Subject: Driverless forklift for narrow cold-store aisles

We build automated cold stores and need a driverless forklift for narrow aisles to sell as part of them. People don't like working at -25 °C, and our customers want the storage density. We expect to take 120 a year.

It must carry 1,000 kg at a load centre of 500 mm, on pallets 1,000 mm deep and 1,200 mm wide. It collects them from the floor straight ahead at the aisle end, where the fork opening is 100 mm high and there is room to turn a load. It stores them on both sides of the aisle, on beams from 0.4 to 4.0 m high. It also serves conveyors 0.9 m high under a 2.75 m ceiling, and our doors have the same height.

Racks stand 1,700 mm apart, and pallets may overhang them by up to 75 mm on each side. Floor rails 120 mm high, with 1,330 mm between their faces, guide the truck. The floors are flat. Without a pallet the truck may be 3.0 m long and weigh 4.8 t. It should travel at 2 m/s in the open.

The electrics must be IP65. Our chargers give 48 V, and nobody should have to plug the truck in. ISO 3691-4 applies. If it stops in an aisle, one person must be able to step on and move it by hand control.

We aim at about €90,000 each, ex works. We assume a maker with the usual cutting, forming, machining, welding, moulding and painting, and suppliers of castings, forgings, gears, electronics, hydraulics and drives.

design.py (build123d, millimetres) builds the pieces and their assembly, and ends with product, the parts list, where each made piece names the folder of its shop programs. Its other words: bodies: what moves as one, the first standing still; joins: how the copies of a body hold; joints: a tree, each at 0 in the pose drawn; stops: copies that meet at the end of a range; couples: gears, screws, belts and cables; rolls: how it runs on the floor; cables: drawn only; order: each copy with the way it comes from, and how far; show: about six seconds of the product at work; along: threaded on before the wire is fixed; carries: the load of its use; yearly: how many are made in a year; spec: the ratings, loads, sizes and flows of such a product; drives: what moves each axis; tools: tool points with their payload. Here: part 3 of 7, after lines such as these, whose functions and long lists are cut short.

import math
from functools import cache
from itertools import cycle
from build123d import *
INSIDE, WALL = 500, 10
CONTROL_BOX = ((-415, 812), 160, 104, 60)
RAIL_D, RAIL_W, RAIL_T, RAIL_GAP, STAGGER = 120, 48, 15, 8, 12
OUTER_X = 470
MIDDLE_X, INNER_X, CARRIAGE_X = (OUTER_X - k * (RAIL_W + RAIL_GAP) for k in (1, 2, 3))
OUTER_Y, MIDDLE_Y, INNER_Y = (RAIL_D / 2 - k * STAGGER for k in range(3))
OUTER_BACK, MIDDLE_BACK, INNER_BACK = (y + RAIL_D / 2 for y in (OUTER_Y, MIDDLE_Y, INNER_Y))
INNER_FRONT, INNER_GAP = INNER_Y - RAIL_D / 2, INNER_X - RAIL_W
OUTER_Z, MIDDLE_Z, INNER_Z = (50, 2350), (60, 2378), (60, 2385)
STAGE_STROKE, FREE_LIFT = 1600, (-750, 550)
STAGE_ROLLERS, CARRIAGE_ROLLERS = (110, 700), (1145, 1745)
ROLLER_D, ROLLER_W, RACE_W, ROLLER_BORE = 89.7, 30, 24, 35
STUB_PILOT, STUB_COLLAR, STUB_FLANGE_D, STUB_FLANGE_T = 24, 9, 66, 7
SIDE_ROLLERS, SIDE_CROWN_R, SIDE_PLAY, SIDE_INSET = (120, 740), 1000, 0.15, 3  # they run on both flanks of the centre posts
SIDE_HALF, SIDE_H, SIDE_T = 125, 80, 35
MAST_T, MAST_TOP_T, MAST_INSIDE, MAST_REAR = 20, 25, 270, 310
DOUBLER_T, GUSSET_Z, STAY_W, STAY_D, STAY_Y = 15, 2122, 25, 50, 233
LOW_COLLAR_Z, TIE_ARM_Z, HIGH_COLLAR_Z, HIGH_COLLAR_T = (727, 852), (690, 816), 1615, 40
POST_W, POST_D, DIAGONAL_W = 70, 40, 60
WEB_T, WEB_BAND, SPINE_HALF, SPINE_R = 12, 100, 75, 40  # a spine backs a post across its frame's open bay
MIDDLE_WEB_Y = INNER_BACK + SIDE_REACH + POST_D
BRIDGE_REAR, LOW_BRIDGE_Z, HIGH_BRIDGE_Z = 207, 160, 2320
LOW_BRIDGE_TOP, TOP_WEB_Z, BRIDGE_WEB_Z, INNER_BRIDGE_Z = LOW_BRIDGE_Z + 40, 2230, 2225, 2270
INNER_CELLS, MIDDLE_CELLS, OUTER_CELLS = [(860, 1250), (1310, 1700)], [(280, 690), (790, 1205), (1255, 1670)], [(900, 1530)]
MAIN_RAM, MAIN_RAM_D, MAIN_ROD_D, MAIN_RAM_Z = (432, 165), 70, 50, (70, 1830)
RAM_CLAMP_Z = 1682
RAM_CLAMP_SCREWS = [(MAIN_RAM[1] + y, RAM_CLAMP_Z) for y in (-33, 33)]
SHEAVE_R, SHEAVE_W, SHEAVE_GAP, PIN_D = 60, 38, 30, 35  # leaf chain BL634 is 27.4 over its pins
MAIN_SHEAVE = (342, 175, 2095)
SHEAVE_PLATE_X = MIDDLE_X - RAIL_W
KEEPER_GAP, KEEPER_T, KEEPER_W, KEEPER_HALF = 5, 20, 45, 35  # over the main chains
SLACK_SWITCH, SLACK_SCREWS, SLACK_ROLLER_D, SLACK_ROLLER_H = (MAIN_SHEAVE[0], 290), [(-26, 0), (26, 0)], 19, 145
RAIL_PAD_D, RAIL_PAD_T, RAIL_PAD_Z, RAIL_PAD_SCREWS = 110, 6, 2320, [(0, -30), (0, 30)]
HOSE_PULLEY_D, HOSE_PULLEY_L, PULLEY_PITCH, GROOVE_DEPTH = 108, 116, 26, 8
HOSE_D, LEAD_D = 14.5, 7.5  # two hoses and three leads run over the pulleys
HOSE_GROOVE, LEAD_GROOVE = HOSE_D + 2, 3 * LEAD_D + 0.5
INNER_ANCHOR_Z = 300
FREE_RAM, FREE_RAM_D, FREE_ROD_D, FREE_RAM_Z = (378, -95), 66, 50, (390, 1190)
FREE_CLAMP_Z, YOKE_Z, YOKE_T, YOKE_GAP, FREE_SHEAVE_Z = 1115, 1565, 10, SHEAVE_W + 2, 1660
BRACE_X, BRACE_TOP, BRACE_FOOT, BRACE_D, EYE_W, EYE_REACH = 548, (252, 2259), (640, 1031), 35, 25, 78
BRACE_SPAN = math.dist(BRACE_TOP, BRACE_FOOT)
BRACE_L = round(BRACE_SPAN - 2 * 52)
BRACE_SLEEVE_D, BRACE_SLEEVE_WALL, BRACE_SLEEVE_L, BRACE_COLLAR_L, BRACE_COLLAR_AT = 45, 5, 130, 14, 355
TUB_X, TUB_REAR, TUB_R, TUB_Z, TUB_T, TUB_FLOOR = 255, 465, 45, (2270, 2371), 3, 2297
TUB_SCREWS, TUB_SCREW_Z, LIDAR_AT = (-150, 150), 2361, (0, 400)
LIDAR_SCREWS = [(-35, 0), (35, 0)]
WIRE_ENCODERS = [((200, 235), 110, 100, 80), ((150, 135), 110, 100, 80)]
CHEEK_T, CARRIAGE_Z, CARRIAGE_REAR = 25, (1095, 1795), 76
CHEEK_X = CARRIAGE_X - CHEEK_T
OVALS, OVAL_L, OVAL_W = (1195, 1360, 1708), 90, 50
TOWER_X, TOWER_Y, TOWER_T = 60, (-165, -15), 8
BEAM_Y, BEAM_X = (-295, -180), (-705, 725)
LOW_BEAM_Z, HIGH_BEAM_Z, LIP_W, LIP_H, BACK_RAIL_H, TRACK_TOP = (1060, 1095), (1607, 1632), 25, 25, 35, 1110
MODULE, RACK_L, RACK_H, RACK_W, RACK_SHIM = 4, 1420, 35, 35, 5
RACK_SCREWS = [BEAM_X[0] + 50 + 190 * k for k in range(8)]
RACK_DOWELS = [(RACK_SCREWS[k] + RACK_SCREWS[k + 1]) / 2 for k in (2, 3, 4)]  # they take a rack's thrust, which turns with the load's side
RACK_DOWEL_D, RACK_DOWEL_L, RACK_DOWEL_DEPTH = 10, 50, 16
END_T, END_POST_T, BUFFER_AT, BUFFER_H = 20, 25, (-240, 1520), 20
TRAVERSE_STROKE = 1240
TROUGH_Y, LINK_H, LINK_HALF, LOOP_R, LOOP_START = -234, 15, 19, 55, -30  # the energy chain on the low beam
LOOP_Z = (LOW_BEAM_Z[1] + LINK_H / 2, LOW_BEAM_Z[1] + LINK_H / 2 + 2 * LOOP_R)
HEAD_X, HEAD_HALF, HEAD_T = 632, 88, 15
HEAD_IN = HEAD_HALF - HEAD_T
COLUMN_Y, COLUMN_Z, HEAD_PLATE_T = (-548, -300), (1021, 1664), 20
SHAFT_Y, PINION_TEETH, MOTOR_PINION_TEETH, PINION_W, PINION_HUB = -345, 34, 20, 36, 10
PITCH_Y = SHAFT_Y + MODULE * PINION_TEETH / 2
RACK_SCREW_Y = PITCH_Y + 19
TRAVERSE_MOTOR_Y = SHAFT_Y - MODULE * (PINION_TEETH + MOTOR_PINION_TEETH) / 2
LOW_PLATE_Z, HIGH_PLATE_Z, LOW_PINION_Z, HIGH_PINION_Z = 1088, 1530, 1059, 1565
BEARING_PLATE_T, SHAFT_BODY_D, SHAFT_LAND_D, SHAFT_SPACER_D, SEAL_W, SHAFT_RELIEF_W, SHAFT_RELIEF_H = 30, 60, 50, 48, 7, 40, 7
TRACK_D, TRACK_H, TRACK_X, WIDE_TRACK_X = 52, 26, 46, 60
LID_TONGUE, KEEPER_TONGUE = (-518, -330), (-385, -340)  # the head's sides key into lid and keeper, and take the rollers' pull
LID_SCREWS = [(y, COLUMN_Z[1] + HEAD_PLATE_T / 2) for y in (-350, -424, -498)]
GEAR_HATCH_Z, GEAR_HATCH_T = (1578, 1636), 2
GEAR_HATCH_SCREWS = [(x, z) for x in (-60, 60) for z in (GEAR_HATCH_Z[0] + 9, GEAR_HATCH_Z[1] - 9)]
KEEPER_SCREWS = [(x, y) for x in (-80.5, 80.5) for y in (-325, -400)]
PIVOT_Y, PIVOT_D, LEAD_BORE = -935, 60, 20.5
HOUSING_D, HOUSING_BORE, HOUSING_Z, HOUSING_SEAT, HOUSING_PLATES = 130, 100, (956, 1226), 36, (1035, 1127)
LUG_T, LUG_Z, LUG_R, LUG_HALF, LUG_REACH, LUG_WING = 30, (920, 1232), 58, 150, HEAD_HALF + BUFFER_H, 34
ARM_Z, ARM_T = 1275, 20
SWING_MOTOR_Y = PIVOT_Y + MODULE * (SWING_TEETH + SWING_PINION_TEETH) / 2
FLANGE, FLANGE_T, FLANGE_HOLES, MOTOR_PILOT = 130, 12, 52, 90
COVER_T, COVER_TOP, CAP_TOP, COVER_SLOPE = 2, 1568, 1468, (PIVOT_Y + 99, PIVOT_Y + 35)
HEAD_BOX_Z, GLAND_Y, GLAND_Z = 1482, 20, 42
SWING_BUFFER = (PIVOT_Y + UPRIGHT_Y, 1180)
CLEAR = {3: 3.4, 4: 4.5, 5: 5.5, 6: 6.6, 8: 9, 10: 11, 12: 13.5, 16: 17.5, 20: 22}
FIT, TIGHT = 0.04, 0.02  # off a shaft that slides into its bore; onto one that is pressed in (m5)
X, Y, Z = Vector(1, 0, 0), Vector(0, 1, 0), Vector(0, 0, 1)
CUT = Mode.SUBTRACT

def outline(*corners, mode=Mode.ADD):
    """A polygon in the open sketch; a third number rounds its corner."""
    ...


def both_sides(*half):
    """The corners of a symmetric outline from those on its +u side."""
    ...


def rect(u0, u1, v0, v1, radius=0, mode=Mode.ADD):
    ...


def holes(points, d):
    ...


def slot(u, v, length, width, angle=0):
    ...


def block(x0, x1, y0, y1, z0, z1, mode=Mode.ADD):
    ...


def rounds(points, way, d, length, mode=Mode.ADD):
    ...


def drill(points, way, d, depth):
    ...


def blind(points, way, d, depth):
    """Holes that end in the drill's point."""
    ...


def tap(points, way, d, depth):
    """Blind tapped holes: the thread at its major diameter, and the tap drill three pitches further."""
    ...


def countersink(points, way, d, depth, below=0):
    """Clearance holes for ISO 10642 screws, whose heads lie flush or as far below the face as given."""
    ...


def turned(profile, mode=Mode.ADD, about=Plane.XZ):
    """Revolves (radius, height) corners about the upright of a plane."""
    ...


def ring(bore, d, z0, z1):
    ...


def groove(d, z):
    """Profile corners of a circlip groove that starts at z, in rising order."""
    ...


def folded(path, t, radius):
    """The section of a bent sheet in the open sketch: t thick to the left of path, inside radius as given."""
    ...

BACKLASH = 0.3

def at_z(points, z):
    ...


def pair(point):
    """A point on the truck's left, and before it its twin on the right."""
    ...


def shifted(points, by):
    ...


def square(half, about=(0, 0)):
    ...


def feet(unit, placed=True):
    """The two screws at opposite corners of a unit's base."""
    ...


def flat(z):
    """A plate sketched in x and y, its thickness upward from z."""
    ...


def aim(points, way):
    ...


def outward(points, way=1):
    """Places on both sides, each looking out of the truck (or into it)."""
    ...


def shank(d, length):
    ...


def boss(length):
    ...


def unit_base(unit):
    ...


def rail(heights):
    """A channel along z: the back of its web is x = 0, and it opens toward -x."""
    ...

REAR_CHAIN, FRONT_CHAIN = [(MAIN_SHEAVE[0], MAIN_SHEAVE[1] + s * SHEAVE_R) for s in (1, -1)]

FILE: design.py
def make_high_collar():
    x, y = REAR_CHAIN
    with BuildPart() as collar:
        with BuildSketch():
            outline(*both_sides((x - 30, MAST_INSIDE, 8), (x - 24, y - 24, 12), (x + 24, y - 24, 12), (x + 30, MAST_INSIDE, 8), (OUTER_X, MAST_INSIDE), (OUTER_X, RAIL_D),
                                (OUTER_X + DOUBLER_T, RAIL_D), (OUTER_X + DOUBLER_T, 0), (OUTER_X + 42, 0), (OUTER_X + 42, MAST_REAR, 6)))
            holes(pair(REAR_CHAIN), CLEAR[16])
        extrude(amount=HIGH_COLLAR_T)
        tap([(GROOVES[1] + u, MAST_INSIDE, HIGH_COLLAR_T / 2) for u in MAST_CLAMP_SCREWS], Y, 6, 16)
        tap([(*q, HIGH_COLLAR_T) for p in pair(SLACK_SWITCH) for q in shifted(SLACK_SCREWS, p)], -Z, 5, 12)
    return collar.part


def make_ram_clamp():
    z = HIGH_COLLAR_Z + HIGH_COLLAR_T
    with BuildPart() as plate:
        with BuildSketch():
            outline((RAIL_D, z), (238, z), (238, z + 52, 5), (RAIL_D, z + 52, 5))
            holes(RAM_CLAMP_SCREWS, CLEAR[8])
            holes([(MAIN_RAM[1], RAM_CLAMP_Z)], 8)  # for a jacking screw
        extrude(amount=MAST_T)
    return plate.part


def make_mast_gusset():
    with BuildPart() as gusset:
        with BuildSketch():
            outline((15, OUTER_Z[1]), (15, GUSSET_Z), (135, GUSSET_Z), (235, 2160), (MAST_REAR, 2175), (MAST_REAR, OUTER_Z[1]))
        extrude(amount=MAST_T)
    return gusset.part


def make_mast_boss():
    with BuildPart() as part:
        boss(BRACE_X - EYE_W / 2 - OUTER_X - MAST_T)
    return part.part


def make_mast_top():
    with BuildPart() as top:
        with BuildSketch():
            outline(*both_sides((OUTER_X - 2, MAST_INSIDE, 70), (OUTER_X - 2, OUTER_BACK + 2), (OUTER_X - RAIL_T, OUTER_BACK - 8), (OUTER_X - RAIL_T, 0),
                                (OUTER_X + 25, 0), (OUTER_X + 25, MAST_REAR, 10)))
        extrude(amount=MAST_TOP_T)
        tap([(x, MAST_REAR, TUB_SCREW_Z - OUTER_Z[1]) for x in TUB_SCREWS], -Y, 8, 16)
    return top.part


def make_mast_stay():
    with BuildPart() as stay:
        block(-STAY_W / 2, STAY_W / 2, -STAY_D / 2, STAY_D / 2, LOW_COLLAR_Z[0] + 20, OUTER_Z[1] - 30)
    return stay.part


def make_rail_doubler():
    with BuildPart() as bar:
        block(0, DOUBLER_T, 8, RAIL_D, LOW_COLLAR_Z[1], GUSSET_Z)
    return bar.part


def make_outer_web():
    with BuildPart() as web:
        with BuildSketch():
            rect(-OUTER_X, OUTER_X, LOW_COLLAR_Z[1], HIGH_COLLAR_Z)
            for cell in OUTER_CELLS:
                cross_cell(OUTER_X - 50, *cell)
        extrude(amount=WALL)
    return web.part


def make_top_web():
    with BuildPart() as web:
        with BuildSketch():
            rect(-OUTER_X, OUTER_X, TOP_WEB_Z, OUTER_Z[1])
        extrude(amount=MAST_T)
    return web.part


def post(z0, z1):
    """A frame's centre post, the track of the side rollers of the frame in front of it."""
    block(-POST_W / 2, POST_W / 2, -POST_D / 2, POST_D / 2, z0, z1)


def cross_cell(half, z0, z1):
    """Four openings in the open sketch, which leave two diagonals."""
    middle, length = (z0 + z1) / 2, math.hypot(half, (z1 - z0) / 2)
    du, dv = DIAGONAL_W * length / (z1 - z0), DIAGONAL_W * length / (2 * half)
    for s, z in ((-1, z0), (1, z1)):
        outline((du - half, z, 8), (half - du, z, 8), (0, middle + s * dv, 8), mode=CUT)
        outline((s * du, middle, 8), (s * half, z0 + dv, 8), (s * half, z1 - dv, 8), mode=CUT)


def spine_end(z, way):
    """The corners where a spine flares out to meet a cross member at z, from its waist on."""
    toe = SPINE_HALF + SPINE_R + 15
    return [(SPINE_HALF, z - 10 * way, SPINE_R), (toe, z - 10 * way), (toe, z)]


def web_and_spine(half, foot, top, bridge):
    outline(*both_sides((half, foot), (half, top), (SPINE_HALF, top, SPINE_R), *spine_end(bridge, 1)))


def make_outer_spine():
    with BuildPart() as spine:
        with BuildSketch():
            outline(*both_sides(*spine_end(HIGH_COLLAR_Z + HIGH_COLLAR_T, -1)[::-1], *spine_end(TOP_WEB_Z, 1)))
        extrude(amount=MAST_T)
    return spine.part


def make_outer_post():
    with BuildPart() as bar:
        post(OUTER_Z[0] + MAST_T, OUTER_Z[1] + MAST_TOP_T - 5)
    return bar.part


def make_mast_tab():
    with BuildPart() as tab:
        with BuildSketch():
            outline((OUTER_X, 1962), (OUTER_X + 32, 1962, 3), (OUTER_X + 32, 1988, 3), (OUTER_X, 1988))
        extrude(amount=5)
    return tab.part


BRACE_WAY = Vector(0, BRACE_TOP[0] - BRACE_FOOT[0], BRACE_TOP[1] - BRACE_FOOT[1]).normalized()
BRACE_GAP = (BRACE_SPAN - BRACE_L) / 2
BRACES = [Plane((x, *BRACE_FOOT), x_dir=X, z_dir=BRACE_WAY).location for x in (-BRACE_X, BRACE_X)]
BRACE_ENDS = [end for foot in BRACES for end in (foot, foot * Location((0, 0, BRACE_SPAN), (180, 0, 0)))]


def make_brace():
    with BuildPart() as brace:
        rounds([(0, 0, 0)], Z, BRACE_D, BRACE_L)
        tap([(0, 0, 0)], Z, 20, 45)
        tap([(0, 0, BRACE_L)], -Z, 20, 45)
    return brace.part


def make_brace_sleeve():
    with BuildPart() as sleeve:
        ring(BRACE_SLEEVE_D - 2 * BRACE_SLEEVE_WALL, BRACE_SLEEVE_D, 0, BRACE_SLEEVE_L)
    return sleeve.part


def make_brace_collar():
    with BuildPart() as collar:
        ring(BRACE_SLEEVE_D - 2 * BRACE_SLEEVE_WALL, BRACE_SLEEVE_D, 0, BRACE_COLLAR_L)
    return collar.part


def make_rod_end():
    with BuildPart() as eye:
        rounds([(-9, 0, 0)], X, 50, 18)
        rounds([(-EYE_W / 2, 0, 0)], X, 30, EYE_W)
        turned([(0, 18), (8, 18), (10, 30), (10, EYE_REACH - 1), (9, EYE_REACH), (0, EYE_REACH)])
        drill([(-EYE_W / 2, 0, 0)], X, 20.1, EYE_W)
    return eye.part


def make_lidar_tray():
    with BuildPart() as tray:
        with BuildSketch(Plane.YZ):
            folded([(MAST_REAR, TUB_Z[1]), (MAST_REAR, TUB_FLOOR), (TUB_REAR - TUB_T, TUB_FLOOR)], TUB_T, 3)
        extrude(amount=TUB_X - TUB_T, both=True)
        fillet(tray.edges().filter_by(Axis.Z).group_by(Axis.Y)[-1], TUB_R - TUB_T)
        drill([(x, MAST_REAR, TUB_SCREW_Z) for x in TUB_SCREWS], Y, CLEAR[8], TUB_T)
        drill(at_z(shifted(LIDAR_SCREWS, LIDAR_AT), TUB_FLOOR), Z, CLEAR[6], TUB_T)
        drill([(*LIDAR_AT, TUB_FLOOR)], Z, 24, TUB_T)
    return tray.part


def make_lidar_guard():
    with BuildPart() as guard:
        with BuildSketch():
            folded([(TUB_X, MAST_REAR), (TUB_X, TUB_REAR), (-TUB_X, TUB_REAR), (-TUB_X, MAST_REAR)], TUB_T, TUB_R - TUB_T)
        extrude(amount=TUB_Z[1] - TUB_Z[0])
    return guard.part


LIDAR = "navigation lidar 24 V 10 W with heater, 270 degrees, IP67"
LIDAR_PLACE = Location((*LIDAR_AT, TUB_FLOOR + TUB_T))


def make_lidar():
    with BuildPart() as lidar:
        with BuildSketch():
            RectangleRounded(96, 96, 8)
        extrude(amount=92)
        turned([(0, 92), (44, 92), (50, 106), (48, 112), (29, 118), (27, 156, 10), (0, 156)])
        rounds(at_z(square(40), 92), Z, 8, 3)  # the screws of its hood
        drill(at_z(LIDAR_SCREWS, 0), Z, 6, 12)
    return lidar.part


def make_lidar_side():
    with BuildPart() as cover:
        with BuildSketch(Plane.YZ.offset(48)):
            rect(-40, 40, 2, 86, 4)
        extrude(amount=3)
    return cover.part


def make_wire_encoder():
    with BuildPart() as encoder:
        unit_base(WIRE_ENCODERS[0])
        rounds([(-34, 0, 42)], X, 76, 68)
        block(-34, 34, -46, 30, 6, 42)
        rounds([(0, -40, 42)], Z, 12, WIRE_ENCODERS[0][3] - 42)
    return encoder.part


# ---------------------------------------------------------------- rams, rollers, sheaves and anchors

MAIN_CYLINDER = "lift cylinder, single acting, ram 50, stroke 1600, 180 bar, with hose-burst valve"
FREE_CYLINDER = "lift cylinder, single acting, ram 50, stroke 650, 180 bar, with hose-burst valve"
RAM_BASE, PISTON_H, GLAND_H = 25, 40, 45


def barrel(d, rod, length, stroke):
    """Stands on z = 0 with a spigot below; the piston meets the gland at full stroke."""
    r, bore, top = d / 2, d / 2 - 6, RAM_BASE + PISTON_H + stroke
    turned([(0, -MAST_T), (14, -MAST_T), (15, 1 - MAST_T), (15, 0), (r, 0), (r, length - GLAND_H), (r + 1.5, length - GLAND_H), (r + 1.5, length - 3), (r - 2, length),
            (rod / 2 + 0.05, length), (rod / 2 + 0.05, top), (bore, top), (bore, RAM_BASE), (0, RAM_BASE)])


def ram(d, rod, length):
    turned([(0, 0), (d / 2 - 6.05, 0), (d / 2 - 6.05, PISTON_H), (rod / 2, PISTON_H), (rod / 2, length), (8, length), (8, length - 32), (0, length - 32)])


MAIN_ROD_L, FREE_ROD_Z = HIGH_BRIDGE_Z - MAIN_RAM_Z[0] - RAM_BASE, FREE_RAM_Z[0] + RAM_BASE - FREE_LIFT[0] / 2
FREE_STROKE = (FREE_LIFT[1] - FREE_LIFT[0]) / 2
CLAMP_HOLES = [(OUTER_X - MAIN_RAM[0], y - MAIN_RAM[1], z - MAIN_RAM_Z[0]) for y, z in RAM_CLAMP_SCREWS]


def make_main_barrel():
    x, _, z = CLAMP_HOLES[0]
    with BuildPart() as tube:
        barrel(MAIN_RAM_D, MAIN_ROD_D, MAIN_RAM_Z[1] - MAIN_RAM_Z[0], STAGE_STROKE)
        with BuildSketch(Plane.XY.offset(z - 18)):
            rect(15, x, -41, 41)  # a saddle, whose holes lie wholly outside the tube
            holes([(0, 0)], MAIN_RAM_D - 4)
        extrude(amount=36)
        drill(CLAMP_HOLES, -X, 8, 13)
    return tube.part

def make_main_ram():
    with BuildPart() as rod:
        ram(MAIN_RAM_D, MAIN_ROD_D, MAIN_ROD_L)
    return rod.part


def make_free_barrel():
    with BuildPart() as tube:
        barrel(FREE_RAM_D, FREE_ROD_D, FREE_RAM_Z[1] - FREE_RAM_Z[0], FREE_STROKE)
        drill([(0, 0, -MAST_T)], Z, 12, 24)
    return tube.part


def make_free_ram():
    with BuildPart() as rod:
        ram(FREE_RAM_D, FREE_ROD_D, YOKE_Z - FREE_ROD_Z)
    return rod.part


# The rollers are sold in steps of 0.2, and each is picked to its channel. Laden, a tread presses the flange with 720 MPa.
MAST_ROLLER = "mast roller 35 x 90 x 30, sealed full-complement roller bearing with thick outer ring, 60 kN static, graded 89.3 to 90.5"


def make_roller_stub():
    """Its pilot finds a reamed hole. A fillet weld of throat 5 all round its flange carries the roller, with 26 MPa (36 under a side roller)."""
    r, slip, back, seat = (ROLLER_BORE + TIGHT) / 2, (ROLLER_BORE - FIT) / 2, 1 - RAIL_T, STUB_COLLAR + RACE_W
    pilot, flange = (STUB_PILOT - FIT) / 2, STUB_FLANGE_D / 2
    with BuildPart() as stub:
        turned([(0, back), (pilot - 1, back), (pilot, back + 1), (pilot, 0), (flange, 0), (flange, STUB_FLANGE_T), (23, STUB_FLANGE_T), (23, STUB_COLLAR), (r, STUB_COLLAR),
                (r, seat - 1), *groove(ROLLER_BORE, seat), (slip, seat + 4.5), (slip - 1, seat + 5.5), (0, seat + 5.5)])
    return stub.part


STAGES = [(MIDDLE_X, OUTER_Y, STAGE_ROLLERS), (INNER_X, MIDDLE_Y, STAGE_ROLLERS), (CARRIAGE_X, INNER_Y, CARRIAGE_ROLLERS)]
STUBS = [place for x, y, heights in STAGES for place in outward([(x, y, z) for z in heights])]

# A tonne reached into a rack puts 15.6 kN m sideways on the mast. Each moving frame passes it to the centre post behind it through two pairs of
# rollers, 26 kN on one of a pair, so the open channels carry none of it. A crowned tread presses the post's wear steel with 1400 MPa; it yields at 2000.
SIDE_ROLLER = "side roller 35 x 90 x 30, crowned R 1000, sealed full-complement roller bearing with thick outer ring, 60 kN static, graded 89.3 to 90.5"
SIDE_FRAMES = [(MIDDLE_WEB_Y + WEB_T, SIDE_ROLLERS), (INNER_BACK, SIDE_ROLLERS), (TOWER_Y[1] + RAIL_T, CARRIAGE_ROLLERS)]
SIDE_BLOCKS = [Plane((0, y, z), x_dir=X, z_dir=Y).location for y, heights in SIDE_FRAMES for z in heights]
SIDE_AXES = pair(((POST_W + ROLLER_D) / 2 + SIDE_PLAY, 0))
SIDE_STUBS = [place * Pos(*p, SIDE_T) for place in SIDE_BLOCKS for p in SIDE_AXES]


@cache
def make_race(bore, width):
    """The inner ring of a roller or sheave, with its rolling elements drawn as a bead."""
    r = bore / 2
    with BuildPart() as race:
        turned([(r, 0), (r + 7, 0), (r + 7, width / 2 - 5), (r + 12, width / 2), (r + 7, width / 2 + 5), (r + 7, width), (r, width)])
    return race.part


def raceway(bore, width):
    r = bore / 2 + 0.06
    return [(r + 7, width), (r + 7, width / 2 + 5), (r + 12, width / 2), (r + 7, width / 2 - 5), (r + 7, 0)]


def make_mast_roller():
    with BuildPart() as roller:
        turned([*raceway(ROLLER_BORE, RACE_W), (ROLLER_D / 2, 0, 1), (ROLLER_D / 2, ROLLER_W, 1), (29, ROLLER_W), (29, RACE_W)])
    return roller.part


def make_side_block():
    with BuildPart() as bar:
        block(-SIDE_HALF, SIDE_HALF, -SIDE_H / 2, SIDE_H / 2, 0, SIDE_T)
        drill(at_z(SIDE_AXES, 0), Z, STUB_PILOT, SIDE_T)
    return bar.part


def make_side_roller():
    edge = ROLLER_D / 2 - SIDE_CROWN_R + math.sqrt(SIDE_CROWN_R ** 2 - (ROLLER_W / 2) ** 2)
    with BuildPart() as roller:
        with BuildSketch(Plane.XZ):
            with BuildLine():
                Polyline((edge, ROLLER_W), (29, ROLLER_W), (29, RACE_W), *raceway(ROLLER_BORE, RACE_W), (edge, 0))
                ThreePointArc((edge, 0), (ROLLER_D / 2, ROLLER_W / 2), (edge, ROLLER_W))
            make_face()
        revolve(axis=Axis.Z)
    return roller.part


def make_rail_pad():
    """Keeps the top of a closed stage off the rail outside it."""
    with BuildPart() as pad:
        rounds([(0, 0, 0)], Z, RAIL_PAD_D, RAIL_PAD_T)
        countersink(at_z(RAIL_PAD_SCREWS, RAIL_PAD_T), -Z, 5, RAIL_PAD_T, below=1)
    return pad.part


RAIL_PADS = outward([(MIDDLE_X, MIDDLE_Y, RAIL_PAD_Z)]) + outward([(INNER_X, INNER_Y, RAIL_PAD_Z)])

SHEAVE = "chain sheave 35 x 122 x 38, 30 between flanges, for leaf chain BL634, sealed ball bearing"
CHAIN_D = 18
YOKES = [Location((*p, YOKE_Z)) for p in pair(FREE_RAM)]
MAIN_SHEAVES = outward([(MAIN_SHEAVE[0] + SHEAVE_W / 2, *MAIN_SHEAVE[1:])], -1)
FREE_SHEAVES = outward([(FREE_RAM[0] - SHEAVE_W / 2, FREE_RAM[1], FREE_SHEAVE_Z)])


def make_sheave():
    tread, flange = SHEAVE_R - CHAIN_D / 2, (SHEAVE_W - SHEAVE_GAP) / 2
    side = [(tread + 10, 0.5), (tread + 10, flange - 0.5), (tread, flange)]
    with BuildPart() as sheave:
        turned([*raceway(PIN_D, SHEAVE_W), *side, *[(r, SHEAVE_W - z) for r, z in side[::-1]]])
    return sheave.part


# An anchor is clamped to its lug between nuts, and can be drawn in by 32: 64 to a chain. A lock nut and a cross pin lie under the bearing nut
ANCHOR_L, ANCHOR_HEAD, ANCHOR_RISE, ANCHOR_PIN, NUT_H, THIN_NUT_H = 120, 36, 40, 112, 14.8, 8


def make_chain_anchor():
    """Its stud runs down from z = 0, and the chain leaves its head upward."""
    with BuildPart() as anchor:
        turned([*shank(16, ANCHOR_L), (8, 0), (0, 0)])
        block(-SHEAVE_GAP / 2, SHEAVE_GAP / 2, -10, 10, 0, ANCHOR_HEAD)
        drill([(-8, 0, -ANCHOR_PIN)], X, 4, 16)
    return anchor.part


def make_slack_switch():
    """A taut main chain holds its sprung lever back; a slack one lets it swing, which opens both contacts."""
    y = REAR_CHAIN[1] + (CHAIN_D + SLACK_ROLLER_D) / 2 - SLACK_SWITCH[1]
    with BuildPart() as switch:
        with BuildSketch():
            RectangleRounded(66, 34, 4)
            holes(SLACK_SCREWS, CLEAR[5])
        extrude(amount=6)
        block(-17, 17, -17, 17, 6, 105)
        with BuildSketch(Plane.YZ.offset(17)):  # lever
            outline((6, 92), (y + 8, SLACK_ROLLER_H + 4), (y - 6, SLACK_ROLLER_H + 4), (y - 6, SLACK_ROLLER_H - 6), (-6, 82))
        extrude(amount=5)
        rounds([(17, y, SLACK_ROLLER_H)], -X, SLACK_ROLLER_D, 32)
    return switch.part


SLACK_SWITCHES = [Location((*p, HIGH_COLLAR_Z + HIGH_COLLAR_T)) for p in pair(SLACK_SWITCH)]
ANCHOR_LUG_Z = 1130
FIXED_CHAIN, LOAD_CHAIN = [(FREE_RAM[0], FREE_RAM[1] + s * SHEAVE_R) for s in (1, -1)]
ANCHOR_SEATS = [(REAR_CHAIN, HIGH_COLLAR_Z, HIGH_COLLAR_T), (FRONT_CHAIN, INNER_ANCHOR_Z, MAST_TOP_T), (FIXED_CHAIN, FREE_CLAMP_Z, MAST_TOP_T), (LOAD_CHAIN, ANCHOR_LUG_Z, MAST_TOP_T)]
ANCHORS = [Location((*p, z + t + ANCHOR_RISE)) for at, z, t in ANCHOR_SEATS for p in pair(at)]
ANCHOR_NUTS = [Location((*p, z), (180, 0, 0)) for at, z, t in ANCHOR_SEATS for p in pair(at)]


# ---------------------------------------------------------------- middle mast

def roller_holes(hand):
    drill([(0, hand * STAGGER, z) for z in STAGE_ROLLERS], -X, STUB_PILOT, RAIL_T)
    drill([(0, u, RAIL_PAD_Z + v) for u, v in RAIL_PAD_SCREWS], -X, 5, RAIL_T)


def make_middle_rail(hand):
    with BuildPart() as channel:
        rail(MIDDLE_Z)
        roller_holes(hand)
    return channel.part


def make_right_middle_rail():
    return make_middle_rail(-1)


def make_left_middle_rail():
    return make_middle_rail(1)


def make_low_bridge():
    """Open in the middle, where the inner mast's side rollers pass."""
    gap, rear = SIDE_HALF + 10, MIDDLE_WEB_Y + WEB_T + SIDE_T
    with BuildPart() as bridge:
        with BuildSketch():
            outline(*both_sides((gap, MIDDLE_WEB_Y, 8), (gap, MIDDLE_BACK), (390, MIDDLE_BACK), (390, 200, 8), (gap + 70, 200, 40), (gap, rear, 20)))
            for x, y in pair((FRONT_CHAIN[0] - 19, FRONT_CHAIN[1])):  # the inner mast's anchor lugs pass here
                rect(x - 44, x + 44, 0, y + 26, 8, CUT)
        extrude(amount=LOW_BRIDGE_TOP - LOW_BRIDGE_Z)
    return bridge.part


def make_high_bridge():
    gap = SHEAVE_PLATE_X - 16
    with BuildPart() as bridge:
        with BuildSketch():
            outline(*both_sides((gap, MIDDLE_WEB_Y, 20), (gap, MIDDLE_BACK), (MIDDLE_X - 2, MIDDLE_BACK), (MIDDLE_X - 2, OUTER_BACK + 12, 5), (460, OUTER_BACK + 12, 15),
                                (460, 200, 15), (MIDDLE_X, BRIDGE_REAR)))
            holes(pair(MAIN_RAM), CLEAR[16])
        extrude(amount=MAST_TOP_T)
    return bridge.part


def make_bridge_web():
    with BuildPart() as web:
        with BuildSketch():
            rect(-SHEAVE_PLATE_X, SHEAVE_PLATE_X, BRIDGE_WEB_Z, HIGH_BRIDGE_Z)
        extrude(amount=MAST_TOP_T)
    return web.part


def make_middle_web():
    """Carries the side moment of a load that is reached into a rack."""
    with BuildPart() as web:
        with BuildSketch():
            web_and_spine(SHEAVE_PLATE_X + 17, LOW_BRIDGE_TOP, MIDDLE_CELLS[-1][1] + WEB_BAND, BRIDGE_WEB_Z)
            for cell in MIDDLE_CELLS:
                cross_cell(SHEAVE_PLATE_X - 40, *cell)
        extrude(amount=WEB_T)
    return web.part


def make_middle_post():
    with BuildPart() as bar:
        post(MIDDLE_Z[0] + 20, MIDDLE_Z[1])
    return bar.part


def make_sheave_plate():
    _, y, z = MAIN_SHEAVE
    with BuildPart() as plate:
        with BuildSketch():
            outline((MIDDLE_BACK, LOW_BRIDGE_TOP), (MIDDLE_WEB_Y, LOW_BRIDGE_TOP), (MIDDLE_WEB_Y, z - 110, 30), (y + 48, z - 45, 25), (y + 48, z + 90, 25),
                    (BRIDGE_REAR, HIGH_BRIDGE_Z), (MIDDLE_BACK, HIGH_BRIDGE_Z))
            holes([(y, z)], PIN_D + 0.4)
        extrude(amount=MAST_TOP_T)
    return plate.part


def make_chain_keeper():
    """A slack chain meets it before it has climbed half of the sheave's flange."""
    inside = SHEAVE_R + CHAIN_D / 2 + KEEPER_GAP
    with BuildPart() as keeper:
        with BuildSketch():
            rect(-KEEPER_HALF, KEEPER_HALF, 0, inside + KEEPER_T, 5)
            holes([(0, 0)], 2 * inside)
        extrude(amount=KEEPER_W)
    return keeper.part


STUB_STAND = SHEAVE_PLATE_X - MAIN_SHEAVE[0] - SHEAVE_W / 2
PULLEY_END = SHEAVE_W + HOSE_PULLEY_L + 0.5


def sheave_stub(length):
    """z = 0 is the collar's face that the sheave stands against."""
    r, back = (PIN_D - FIT) / 2, -STUB_STAND - MAST_TOP_T + 3
    turned([(0, back), (PIN_D / 2 - 1, back), (PIN_D / 2, back + 1), (PIN_D / 2, -STUB_STAND), (23, -STUB_STAND), (23, 0), (r, 0), *groove(PIN_D, length),
            (r, length + 5), (r - 1, length + 6), (0, length + 6)])


def make_sheave_stub():
    with BuildPart() as stub:
        sheave_stub(SHEAVE_W)
    return stub.part


def make_pulley_stub():
    with BuildPart() as stub:
        sheave_stub(PULLEY_END)
    return stub.part


def grooved_pulley(length, widths):
    r, bore = HOSE_PULLEY_D / 2, PIN_D / 2 + 0.1
    middles = [length / 2 + (k - (len(widths) - 1) / 2) * PULLEY_PITCH for k in range(len(widths))]
    rim = [corner for z, w in zip(middles, widths) for corner in ((r, z - w / 2), (r - GROOVE_DEPTH, z - w / 2), (r - GROOVE_DEPTH, z + w / 2), (r, z + w / 2))]
    turned([(bore, 0), (24, 0), (24, 1), (r, 1), *rim, (r, length), (bore, length)])


def make_hose_pulley():
    with BuildPart() as pulley:
        grooved_pulley(HOSE_PULLEY_L, [HOSE_GROOVE, HOSE_GROOVE, LEAD_GROOVE, HOSE_GROOVE])
    return pulley.part


# ---------------------------------------------------------------- inner mast

def make_inner_rail(hand):
    with BuildPart() as channel:
        rail(INNER_Z)
        roller_holes(hand)
        drill([(-RAIL_W + 14, -hand * RAIL_D / 2, INNER_Z[1] - 20)], Y * hand, 10, RAIL_T)  # for a sling eye
    return channel.part


def make_right_inner_rail():
    return make_inner_rail(-1)


def make_left_inner_rail():
    return make_inner_rail(1)


def make_inner_bridge():
    with BuildPart() as bridge:
        with BuildSketch():
            rect(-INNER_GAP, INNER_GAP, INNER_BRIDGE_Z, INNER_Z[1])
        extrude(amount=RAIL_T)
    return bridge.part


STOP_X, STOP_REACH, STOP_FACE = CHEEK_X + 5, 45, INNER_BACK - RAIL_T
BOTTOM_STOP_Z, TOP_STOP_Z = (z + s for z, s in zip(CARRIAGE_Z, FREE_LIFT))
STOP_SCREWS = [(STOP_X + CHEEK_T / 2, BOTTOM_STOP_Z - z) for z in (65, 95)]


def make_top_stop():
    with BuildPart() as stop:
        block(0, CHEEK_T, -STOP_REACH, 0, 0, 35)
    return stop.part


def make_bottom_stop():
    with BuildPart() as stop:
        block(0, CHEEK_T, -STOP_REACH, 0, -110, 0)
        drill([(x - STOP_X, -STOP_REACH, z - BOTTOM_STOP_Z) for x, z in STOP_SCREWS], Y, CLEAR[10], STOP_REACH)
    return stop.part


def make_cross_brace():
    with BuildPart() as brace:
        with BuildSketch():
            web_and_spine(INNER_GAP, INNER_Z[0] + 5, INNER_CELLS[-1][1] + WEB_BAND, INNER_BRIDGE_Z)
            for cell in INNER_CELLS:  # behind the carriage
                cross_cell(INNER_GAP - 40, *cell)
            outline((-195, 200, 8), (195, 200, 8), (0, 395, 8), mode=CUT)
            outline((-175, 690, 8), (175, 690, 8), (0, 515, 8), mode=CUT)
            for s in (-1, 1):
                outline((s * 60, 455, 8), (s * 280, 235, 8), (s * 280, 675, 8), mode=CUT)
            holes(feet(WIRE_ENCODERS[1]), 6)
            holes([(GROOVES[1] - LINE_SHIFT + u, INNER_CLAMP_Z) for u in MAST_CLAMP_SCREWS], 6)
            holes([q for p in STOP_SCREWS for q in pair(p)], 10)
        extrude(amount=RAIL_T)
    return brace.part


def make_inner_post():
    with BuildPart() as bar:
        post(INNER_Z[0] + 10, INNER_Z[1] - 5)
    return bar.part


def make_anchor_lug():
    x, y = FRONT_CHAIN
    with BuildPart() as lug:
        with BuildSketch():
            outline((x - 60, INNER_BACK), (x + 16, INNER_BACK), (x + 20, y + 22, 12), (x - 22, y + 22, 12))
            holes([FRONT_CHAIN], CLEAR[16])
        extrude(amount=MAST_TOP_T)
    return lug.part


BRACKET_X = FREE_RAM[0] + 34


def ram_bracket(front_edge):
    x, y = FREE_RAM
    outline((INNER_GAP, INNER_FRONT), (INNER_GAP, y + 10), (x - 35, front_edge, 12), (x + 41, front_edge, 25), (x + 41, y + 22), (BRACKET_X, y + 29), (BRACKET_X, -16, 4),
            (INNER_X + 1, -16), (INNER_X + 1, INNER_FRONT))


def make_ram_foot():
    with BuildPart() as foot:
        with BuildSketch():
            ram_bracket(FREE_RAM[1] - 36)
            holes([FREE_RAM], 30.5)
        extrude(amount=MAST_T)
    return foot.part


def make_ram_strut():
    with BuildPart() as strut:
        with BuildSketch():
            outline((INNER_FRONT, 75), (INNER_FRONT - 30, 75), (INNER_FRONT - 45, 280), (FREE_RAM[1] - 15, FREE_RAM_Z[0] - 35), (FREE_RAM[1] - 15, FREE_RAM_Z[0] - MAST_T), (INNER_FRONT, FREE_RAM_Z[0] - MAST_T))
        extrude(amount=MAST_T)
    return strut.part


def make_ram_steady():
    with BuildPart() as steady:
        with BuildSketch():
            ram_bracket(FREE_RAM[1] - 20)
            holes([FREE_RAM], FREE_RAM_D + 0.6)
            holes([FIXED_CHAIN], CLEAR[16])
        extrude(amount=MAST_TOP_T)
        tap([(BRACKET_X, STEADY_LEAD_Y + u, MAST_TOP_T / 2) for u in STEADY_CLAMP_SCREWS], -X, 5, 11)
    return steady.part


YOKE_HALF, YOKE_H, YOKE_BASE = 42, FREE_SHEAVE_Z - YOKE_Z, 15
YOKE_TOP = YOKE_H + 74
RAM_PULLEY_L = 32
YOKE_OUT = YOKE_GAP / 2 + YOKE_T


def make_yoke_base():
    with BuildPart() as base:
        with BuildSketch():
            RectangleRounded(2 * YOKE_OUT + 14, 2 * YOKE_HALF, 4)
            holes([(0, 0)], CLEAR[16])
        extrude(amount=YOKE_BASE)
    return base.part


def make_yoke_cheek():
    with BuildPart() as cheek:
        with BuildSketch():
            outline(*both_sides((YOKE_HALF - 6, YOKE_BASE), (66, YOKE_H, 50), (YOKE_HALF - 6, YOKE_TOP, 8)))
            holes([(0, YOKE_H)], PIN_D + 0.2)
        extrude(amount=YOKE_T)
    return cheek.part


def make_yoke_cap():
    """Keeps a slack chain on its sheave."""
    with BuildPart() as cap:
        with BuildSketch():
            RectangleRounded(2 * YOKE_OUT - 8, 56, 3)
        extrude(amount=6)
    return cap.part


YOKE_PINS = outward([(FREE_RAM[0] - YOKE_OUT, FREE_RAM[1], FREE_SHEAVE_Z)])
YOKE_PIN_L = (2 * YOKE_OUT + RAM_PULLEY_L + 0.5, 2 * YOKE_OUT)


def headed_pin(length):
    r = (PIN_D - FIT) / 2
    turned([(0, -5), (21, -5), (22, -4), (22, 0), (r, 0), *groove(PIN_D, length), (r, length + 5), (r - 1, length + 6), (0, length + 6)])


def make_pulley_pin():
    with BuildPart() as pin:
        headed_pin(YOKE_PIN_L[0])
    return pin.part


def make_yoke_pin():
    with BuildPart() as pin:
        headed_pin(YOKE_PIN_L[1])
    return pin.part


def make_ram_pulley():
    with BuildPart() as pulley:
        grooved_pulley(RAM_PULLEY_L, [LEAD_GROOVE])
    return pulley.part


# ---------------------------------------------------------------- carriage and traverse frame

def ovals(u):
    for z in OVALS:
        slot(u, z, OVAL_L, OVAL_W, 90)


def make_carriage_cheek():
    z0, z1 = CARRIAGE_Z
    with BuildPart() as cheek:
        with BuildSketch():
            outline((BEAM_Y[1], LOW_BEAM_Z[0] + 10), (-90, z0), (CARRIAGE_REAR, z0, 20), (CARRIAGE_REAR, z1, 20), (-124, z1, 10), (BEAM_Y[1], 1690, 10))
            ovals(-100)
            holes([(INNER_Y, z) for z in CARRIAGE_ROLLERS], STUB_PILOT)
        extrude(amount=CHEEK_T)
    return cheek.part


TOWER_Z = (1125, 1790)


def make_tower_side():
    with BuildPart() as plate:
        with BuildSketch():
            rect(TOWER_Y[0] + TOWER_T, TOWER_Y[1], *TOWER_Z)
            ovals(-88)
        extrude(amount=TOWER_T)
    return plate.part


def make_tower_front():
    with BuildPart() as plate:
        with BuildSketch():
            rect(-TOWER_X, TOWER_X, *TOWER_Z)
            ovals(0)
        extrude(amount=TOWER_T)
    return plate.part


def make_tower_back():
    with BuildPart() as plate:
        with BuildSketch():
            outline(*both_sides((CHEEK_X, TOWER_Z[0]), (CHEEK_X, 1215), (TOWER_X + 25, 1215, 20), (TOWER_X + 25, 1735, 12), (115, 1735, 5), (115, 1800, 5)))
        extrude(amount=RAIL_T)
    return plate.part


def make_carriage_bar():
    with BuildPart() as bar:
        with BuildSketch():
            outline(*both_sides((CHEEK_X, BEAM_Y[1]), (CHEEK_X, -15), (CHEEK_X - 20, -15), (CHEEK_X - 115, -120, 40), (TOWER_X + 22, TOWER_Y[1]),
                                (TOWER_X, TOWER_Y[1]), (TOWER_X, TOWER_Y[0])))
            holes([p for x in (120, 215) for p in pair((x, -148))], 26)  # cable ways
        extrude(amount=MAST_T)
    return bar.part


def beam(y0, y1, height):
    block(*BEAM_X, y0, y1, 0, height)


def rack_seat():
    tap([(x, RACK_SCREW_Y, 0) for x in RACK_SCREWS], Z, 8, 17)
    blind([(x, RACK_SCREW_Y, 0) for x in RACK_DOWELS], Z, RACK_DOWEL_D, RACK_DOWEL_DEPTH + 2)


def make_low_beam():
    with BuildPart() as bar:
        beam(BEAM_Y[0] + LIP_W, BEAM_Y[1], LOW_BEAM_Z[1] - LOW_BEAM_Z[0])
        tap(at_z(TROUGH_SCREWS, LOW_BEAM_Z[1] - LOW_BEAM_Z[0]), -Z, 5, 11)
        rack_seat()
    return bar.part


def make_high_beam():
    with BuildPart() as bar:
        beam(*BEAM_Y, HIGH_BEAM_Z[1] - HIGH_BEAM_Z[0])
        rack_seat()
    return bar.part


def make_beam_lip():
    with BuildPart() as bar:
        beam(BEAM_Y[0], BEAM_Y[0] + LIP_W, LIP_H)
    return bar.part


def make_track_rail():
    """The head's rollers run on its top and its front."""
    with BuildPart() as bar:
        beam(BEAM_Y[0], BEAM_Y[0] + LIP_W, TRACK_TOP - LOW_BEAM_Z[0])
    return bar.part


def make_back_rail():
    with BuildPart() as bar:
        beam(BEAM_Y[1] - LIP_W, BEAM_Y[1], BACK_RAIL_H)
    return bar.part


WING_Z = (LOW_BEAM_Z[1] + BACK_RAIL_H, HIGH_BEAM_Z[0])


def make_wing():
    with BuildPart() as wing:
        with BuildSketch():
            outline((218, WING_Z[0]), (386, WING_Z[0]), (386, 1235, 30), (350, 1298, 30), (350, 1405, 30), (386, 1495, 30), (386, WING_Z[1]), (218, WING_Z[1]))
            holes([(245, 1440), (300, 1450)], 10)
        extrude(amount=MAST_T)
    return wing.part


def make_load_lug():
    x, y = LOAD_CHAIN
    with BuildPart() as lug:
        with BuildSketch():
            outline((CARRIAGE_X, BEAM_Y[1]), (x + 24, BEAM_Y[1], 4), (x + 24, y + 18, 10), (CARRIAGE_X, y + 18))
            holes([LOAD_CHAIN], CLEAR[16])
        extrude(amount=MAST_TOP_T)
    return lug.part


def make_end_plate():
    with BuildPart() as plate:
        with BuildSketch():
            outline((-180, 982), (-283, 982, 3), (-283, LOW_BEAM_Z[0]), (BEAM_Y[0], LOW_BEAM_Z[0]), (BEAM_Y[0], TRACK_TOP), (-283, TRACK_TOP + 10), (-283, 1626),
                    (-180, 1626), (-180, 1706), (COLUMN_Y[1], 1706, 3), (COLUMN_Y[1], 1752, 3), (-118, 1752, 3), (-118, 1640), (-180, 1075))
            holes([BUFFER_AT], 8)
        extrude(amount=END_T)
    return plate.part


END_POST_X = BEAM_X[1] - END_POST_T


def make_end_post():
    with BuildPart() as plate:
        with BuildSketch():
            outline((-262, LOW_BEAM_Z[1]), (BEAM_Y[1] - LIP_W, LOW_BEAM_Z[1]), (BEAM_Y[1] - LIP_W, WING_Z[0]), (BEAM_Y[1], WING_Z[0]), (BEAM_Y[1], WING_Z[1]),
                    (-240, WING_Z[1]), (-240, 1560), (-262, 1540))
            holes([BUFFER_AT], 8)
        extrude(amount=END_POST_T)
    return plate.part


def make_cable_tray():
    with BuildPart() as tray:
        with BuildSketch():
            outline((470, BEAM_Y[1]), (610, BEAM_Y[1]), (610, -60, 15), (470, -60, 15))
        extrude(amount=5)
    return tray.part


def make_buffer(d):
    with BuildPart() as buffer:
        turned([*shank(8, 16), (4, 0), (d / 2, 0), (d / 2, BUFFER_H, 3), (0, BUFFER_H)])
    return buffer.part


RACK_PITCH = math.pi * MODULE
RACK_X = (BEAM_X[0] + 5 - HEAD_X, BEAM_X[0] + 5 + RACK_L - HEAD_X)


def make_rack():
    """Induction hardened to 52 HRC. The origin is the middle of a gap, on the pitch line; the teeth point toward -y."""
    slope = math.tan(math.radians(20))
    half = lambda y: RACK_PITCH / 4 + BACKLASH / 2 - y * slope
    root, tip = 1.25 * MODULE, -MODULE
    with BuildPart() as rack:
        with BuildSketch():
            rect(*RACK_X, tip, tip + RACK_W)
            with Locations(*[(k * RACK_PITCH, 0) for k in range(math.floor(RACK_X[0] / RACK_PITCH), math.ceil(RACK_X[1] / RACK_PITCH) + 1)]):
                Polygon((-half(tip), tip), (half(tip), tip), (half(root), root), (-half(root), root), align=None, mode=CUT)
        extrude(amount=RACK_H)
        countersink([(x - HEAD_X, RACK_SCREW_Y - PITCH_Y, 0) for x in RACK_SCREWS], Z, 8, RACK_H)
        drill([(x - HEAD_X, RACK_SCREW_Y - PITCH_Y, 0) for x in RACK_DOWELS], Z, RACK_DOWEL_D, RACK_H)
    return rack.part


RACK_Z = (LOW_BEAM_Z[0] - RACK_H, HIGH_BEAM_Z[0] - RACK_SHIM - RACK_H)


def make_rack_shim():
    """Sets the upper rack 5 and its pinion 6 under the beam, which is more than the welded frame strays."""
    with BuildPart() as shim:
        with BuildSketch():
            rect(HEAD_X + RACK_X[0], HEAD_X + RACK_X[1], PITCH_Y + MODULE, PITCH_Y - MODULE + RACK_W)
            holes([(x, RACK_SCREW_Y) for x in RACK_SCREWS], CLEAR[8])
            holes([(x, RACK_SCREW_Y) for x in RACK_DOWELS], CLEAR[RACK_DOWEL_D])
        extrude(amount=RACK_SHIM)
    return shim.part


# ---------------------------------------------------------------- clamps and guides of the lift hoses and the head's leads

HOSE_R, LEAD_R = (HOSE_PULLEY_D / 2 - GROOVE_DEPTH + d / 2 for d in (HOSE_D, LEAD_D))
GROOVES = [MAIN_SHEAVE[0] - SHEAVE_W / 2 - 0.25 - HOSE_PULLEY_L / 2 + k * PULLEY_PITCH for k in (0.5, -0.5, -1.5)]  # hose, leads, hose
RAM_GROOVE = -FREE_RAM[0] - YOKE_OUT - 0.25 - RAM_PULLEY_L / 2
OUTER_CLAMP_Z, INNER_CLAMP_Z, LINE_SHIFT = HIGH_COLLAR_Z + HIGH_COLLAR_T / 2, 215, 12
STEADY_LEAD_Y, TROUGH_CLAMP_X = FREE_RAM[1] + LEAD_R, -280
CLAMP_T, CLAMP_GRIP, MAST_CLAMP_H, STEADY_CLAMP_H, TROUGH_CLAMP_H = 20, 0.3, 22, 30, 16
MAST_CLAMP_SCREWS, STEADY_CLAMP_SCREWS, TROUGH_CLAMP_SCREWS = (-42, 42), (-12, 12), (-19, 19)


def clamp_comb(height, screws, d, notches):
    """Stands on y = 0, and presses lines onto that face; a notch is (middle, width, depth)."""
    with BuildSketch(mode=Mode.PRIVATE) as comb:
        outline(*both_sides((screws[1] + 7, 0), (screws[1] + 7, height, 1.5)))
        for u, width, depth in notches:
            rect(u - width / 2, u + width / 2, -depth, depth, min(width, depth) / 2 - 0.5, CUT)
    extrude(comb.sketch, amount=CLAMP_T)
    drill([(u, height, CLAMP_T / 2) for u in screws], -Y, CLEAR[d], height)


FLAT_LEADS = (0, 3 * LEAD_D, LEAD_D - CLAMP_GRIP)


def make_mast_clamp():
    with BuildPart() as comb:
        clamp_comb(MAST_CLAMP_H, MAST_CLAMP_SCREWS, 6, [FLAT_LEADS, *[(s * PULLEY_PITCH, HOSE_D, HOSE_D - CLAMP_GRIP) for s in (-1, 1)]])
    return comb.part


def make_steady_clamp():
    with BuildPart() as comb:
        clamp_comb(STEADY_CLAMP_H, STEADY_CLAMP_SCREWS, 5, [(0, LEAD_D - CLAMP_GRIP, 3 * LEAD_D + 1)])
    return comb.part


def make_trough_clamp():
    with BuildPart() as comb:
        clamp_comb(TROUGH_CLAMP_H, TROUGH_CLAMP_SCREWS, 5, [FLAT_LEADS])
    return comb.part


def clamp_place(foot, out, across):
    return Plane(foot, x_dir=across, z_dir=across.cross(out)).location * flat(-CLAMP_T / 2)


def clamp_screws(places, height, screws):
    return [place * screw for place in places for screw in aim([(u, height, CLAMP_T / 2) for u in screws], Y)]


MAST_CLAMPS = [clamp_place((GROOVES[1], MAST_INSIDE, OUTER_CLAMP_Z), -Y, X), clamp_place((GROOVES[1] - LINE_SHIFT, STOP_FACE, INNER_CLAMP_Z), -Y, X)]
STEADY_CLAMP = [clamp_place((-BRACKET_X, STEADY_LEAD_Y, FREE_CLAMP_Z + MAST_TOP_T / 2), -X, Y)]
TROUGH_CLAMP = [clamp_place((TROUGH_CLAMP_X, TROUGH_Y, LOW_BEAM_Z[1]), Z, Y)]
END_L, END_FLOOR, END_SCREWS_AT = 25, 4, [(-12.5, y) for y in (-7, 7)]
CHAIN_ENDS = [Location((LOOP_START, TROUGH_Y, LOW_BEAM_Z[1])), Location((HEAD_X, TROUGH_Y, LOOP_Z[1] - LINK_H / 2))]
TROUGH_SCREWS = [(TROUGH_CLAMP_X, TROUGH_Y + u) for u in TROUGH_CLAMP_SCREWS] + shifted(END_SCREWS_AT, (LOOP_START, TROUGH_Y))


def make_chain_end():
    """The chain leaves it toward +x."""
    with BuildPart() as bracket:
        block(-END_L, 0, -LINK_HALF - 3, LINK_HALF + 3, 0, LINK_H)
        block(-END_L, 0, 3 - LINK_HALF, LINK_HALF - 3, END_FLOOR, LINK_H, CUT)
        countersink(at_z(END_SCREWS_AT, END_FLOOR), -Z, 5, END_FLOOR)
    return bracket.part


def make_chain_guide():
    """With the back rail it makes a trough, which keeps the energy chain off the rollers' track."""
    y = TROUGH_Y - LINK_HALF - LINK_H / 2 - 2
    with BuildPart() as guide:
        block(LOOP_START - END_L, END_POST_X - 10, y - 4, y, 0, 40)
    return guide.part


def make_chain_arm():
    with BuildPart() as arm:
        with BuildSketch():
            outline((-END_L - 5, COLUMN_Y[1]), (0, COLUMN_Y[1]), (0, TROUGH_Y + 24, 3), (-END_L - 5, TROUGH_Y + 24, 3))
            holes(shifted(END_SCREWS_AT, (0, TROUGH_Y)), 5)
        extrude(amount=WALL)
    return arm.part


# ---------------------------------------------------------------- head

NOTCH_Y = PIVOT_Y + LUG_HALF + 6


def tongue(span, z, height):
    return [(span[0], z), (span[0], z + height), (span[1], z + height), (span[1], z)]


def make_head_side():
    (y0, y1), (z0, z1) = COLUMN_Y, COLUMN_Z
    with BuildPart() as plate:
        with BuildSketch():
            outline((y1, z0), (y1, z1), *tongue(LID_TONGUE[::-1], z1, HEAD_PLATE_T), (y0, z1), (y0, ARM_Z), (NOTCH_Y, ARM_Z), (NOTCH_Y, HOUSING_Z[1] - 6, 10),
                    (PIVOT_Y, HOUSING_Z[1] - 6, 10), (PIVOT_Y, HOUSING_Z[0] + 8, 10), (-660, HOUSING_Z[0] + 8, 40), (-570, z0, 40), *tongue(KEEPER_TONGUE, z0, -HEAD_PLATE_T))
            holes([(-493, 1585)], 26)  # to grease the pinions
            holes(LID_SCREWS, CLEAR[8])
            holes([SWING_BUFFER], 8)
        extrude(amount=HEAD_T)
        tap([(y, z0, HEAD_T / 2) for x, y in KEEPER_SCREWS if x > 0], Y, 8, 18)
    return plate.part


def make_column_strip():
    with BuildPart() as strip:
        with BuildSketch():
            rect(COLUMN_Y[1] - 22, COLUMN_Y[1], ARM_Z, HIGH_BEAM_Z[1])
        extrude(amount=3)
    return strip.part


LOAD_Z = TRACK_TOP + TRACK_D / 2
HEAD_LEAD, HEAD_LEAD_D = (-48, LOOP_Z[1]), 30.5

def make_head_back():
    with BuildPart() as plate:
        with BuildSketch():
            rect(-HEAD_IN, HEAD_IN, LOW_PLATE_Z + BEARING_PLATE_T, HIGH_PLATE_Z)
            holes(pair((TRACK_X, LOAD_Z)), 20)
            holes([HEAD_LEAD], HEAD_LEAD_D)
        extrude(amount=HEAD_PLATE_T)
        block(-SHAFT_RELIEF_W / 2, SHAFT_RELIEF_W / 2, LOW_PLATE_Z, HIGH_PLATE_Z, HEAD_PLATE_T - SHAFT_RELIEF_H, HEAD_PLATE_T, CUT)  # room for the pinion shaft
    return plate.part


SEAT_D, SEAT_H, SEAT_THROUGH = 68, 15, 62  # bearing NJ 1008, packed with grease between two lip seals
SEAT_DEPTH = SEAT_H + SEAL_W
SHAFT_SEAT, SEAL_SEAT = SEAT_D - TIGHT, SEAT_THROUGH - TIGHT  # N7
THRUST_Y = BEAM_Y[0] - TRACK_D / 2


def make_low_bearing_plate():
    """Lies seat down."""
    with BuildPart() as plate:
        with BuildSketch():
            rect(-HEAD_IN, HEAD_IN, SHAFT_Y - 42, COLUMN_Y[1])
            holes([(0, SHAFT_Y)], SEAL_SEAT)
            holes(pair((TRACK_X, THRUST_Y)), 20)
        extrude(amount=BEARING_PLATE_T)
        drill([(0, SHAFT_Y, BEARING_PLATE_T)], -Z, SHAFT_SEAT, SEAT_DEPTH)
    return plate.part


def make_high_bearing_plate():
    with BuildPart() as plate:
        with BuildSketch():
            rect(-HEAD_IN, HEAD_IN, TRAVERSE_MOTOR_Y - 72, COLUMN_Y[1])
            holes([(0, SHAFT_Y)], SEAL_SEAT)
            holes([(0, TRAVERSE_MOTOR_Y)], MOTOR_PILOT)
            holes(square(FLANGE_HOLES, (0, TRAVERSE_MOTOR_Y)), 8)
        extrude(amount=BEARING_PLATE_T)
        drill([(0, SHAFT_Y, BEARING_PLATE_T)], -Z, SHAFT_SEAT, SEAT_DEPTH)
    return plate.part


FRONT_T, FRONT_LEAD, FRONT_SLOT = 8, (0, 1330), (70, 34)


def make_head_front():
    with BuildPart() as plate:
        with BuildSketch():
            rect(-HEAD_IN, HEAD_IN, ARM_Z, COLUMN_Z[1])
            holes([(v, HEAD_BOX_Z - u) for u, v in feet(CONTROL_BOX, False)], 6)
            slot(*FRONT_LEAD, *FRONT_SLOT)
            rect(-48, 48, GEAR_HATCH_Z[0] + 8, GEAR_HATCH_Z[1] - 8, 8, CUT)
            holes(GEAR_HATCH_SCREWS, 5)
        extrude(amount=FRONT_T)
    return plate.part


def make_gear_hatch():
    with BuildPart() as hatch:
        with BuildSketch():
            rect(-HEAD_IN, HEAD_IN, *GEAR_HATCH_Z, 3)
            holes(GEAR_HATCH_SCREWS, CLEAR[5])
        extrude(amount=GEAR_HATCH_T)
    return hatch.part


def make_stop_lug():
    far = END_POST_X - BUFFER_H - HEAD_X
    near = BEAM_X[0] + BUFFER_H - HEAD_X + TRAVERSE_STROKE
    with BuildPart() as lug:
        with BuildSketch():
            outline((near + 12, COLUMN_Y[1]), (far, COLUMN_Y[1]), (far, -222, 4), (near, -222, 4), (near, -270))
        extrude(amount=HEAD_PLATE_T)
    return lug.part


ARM_HALF = HEAD_HALF - COVER_T
SWING_MOTOR = (0, SWING_MOTOR_Y)
ARM_LEAD, ARM_LEAD_D = (0, -600), 40
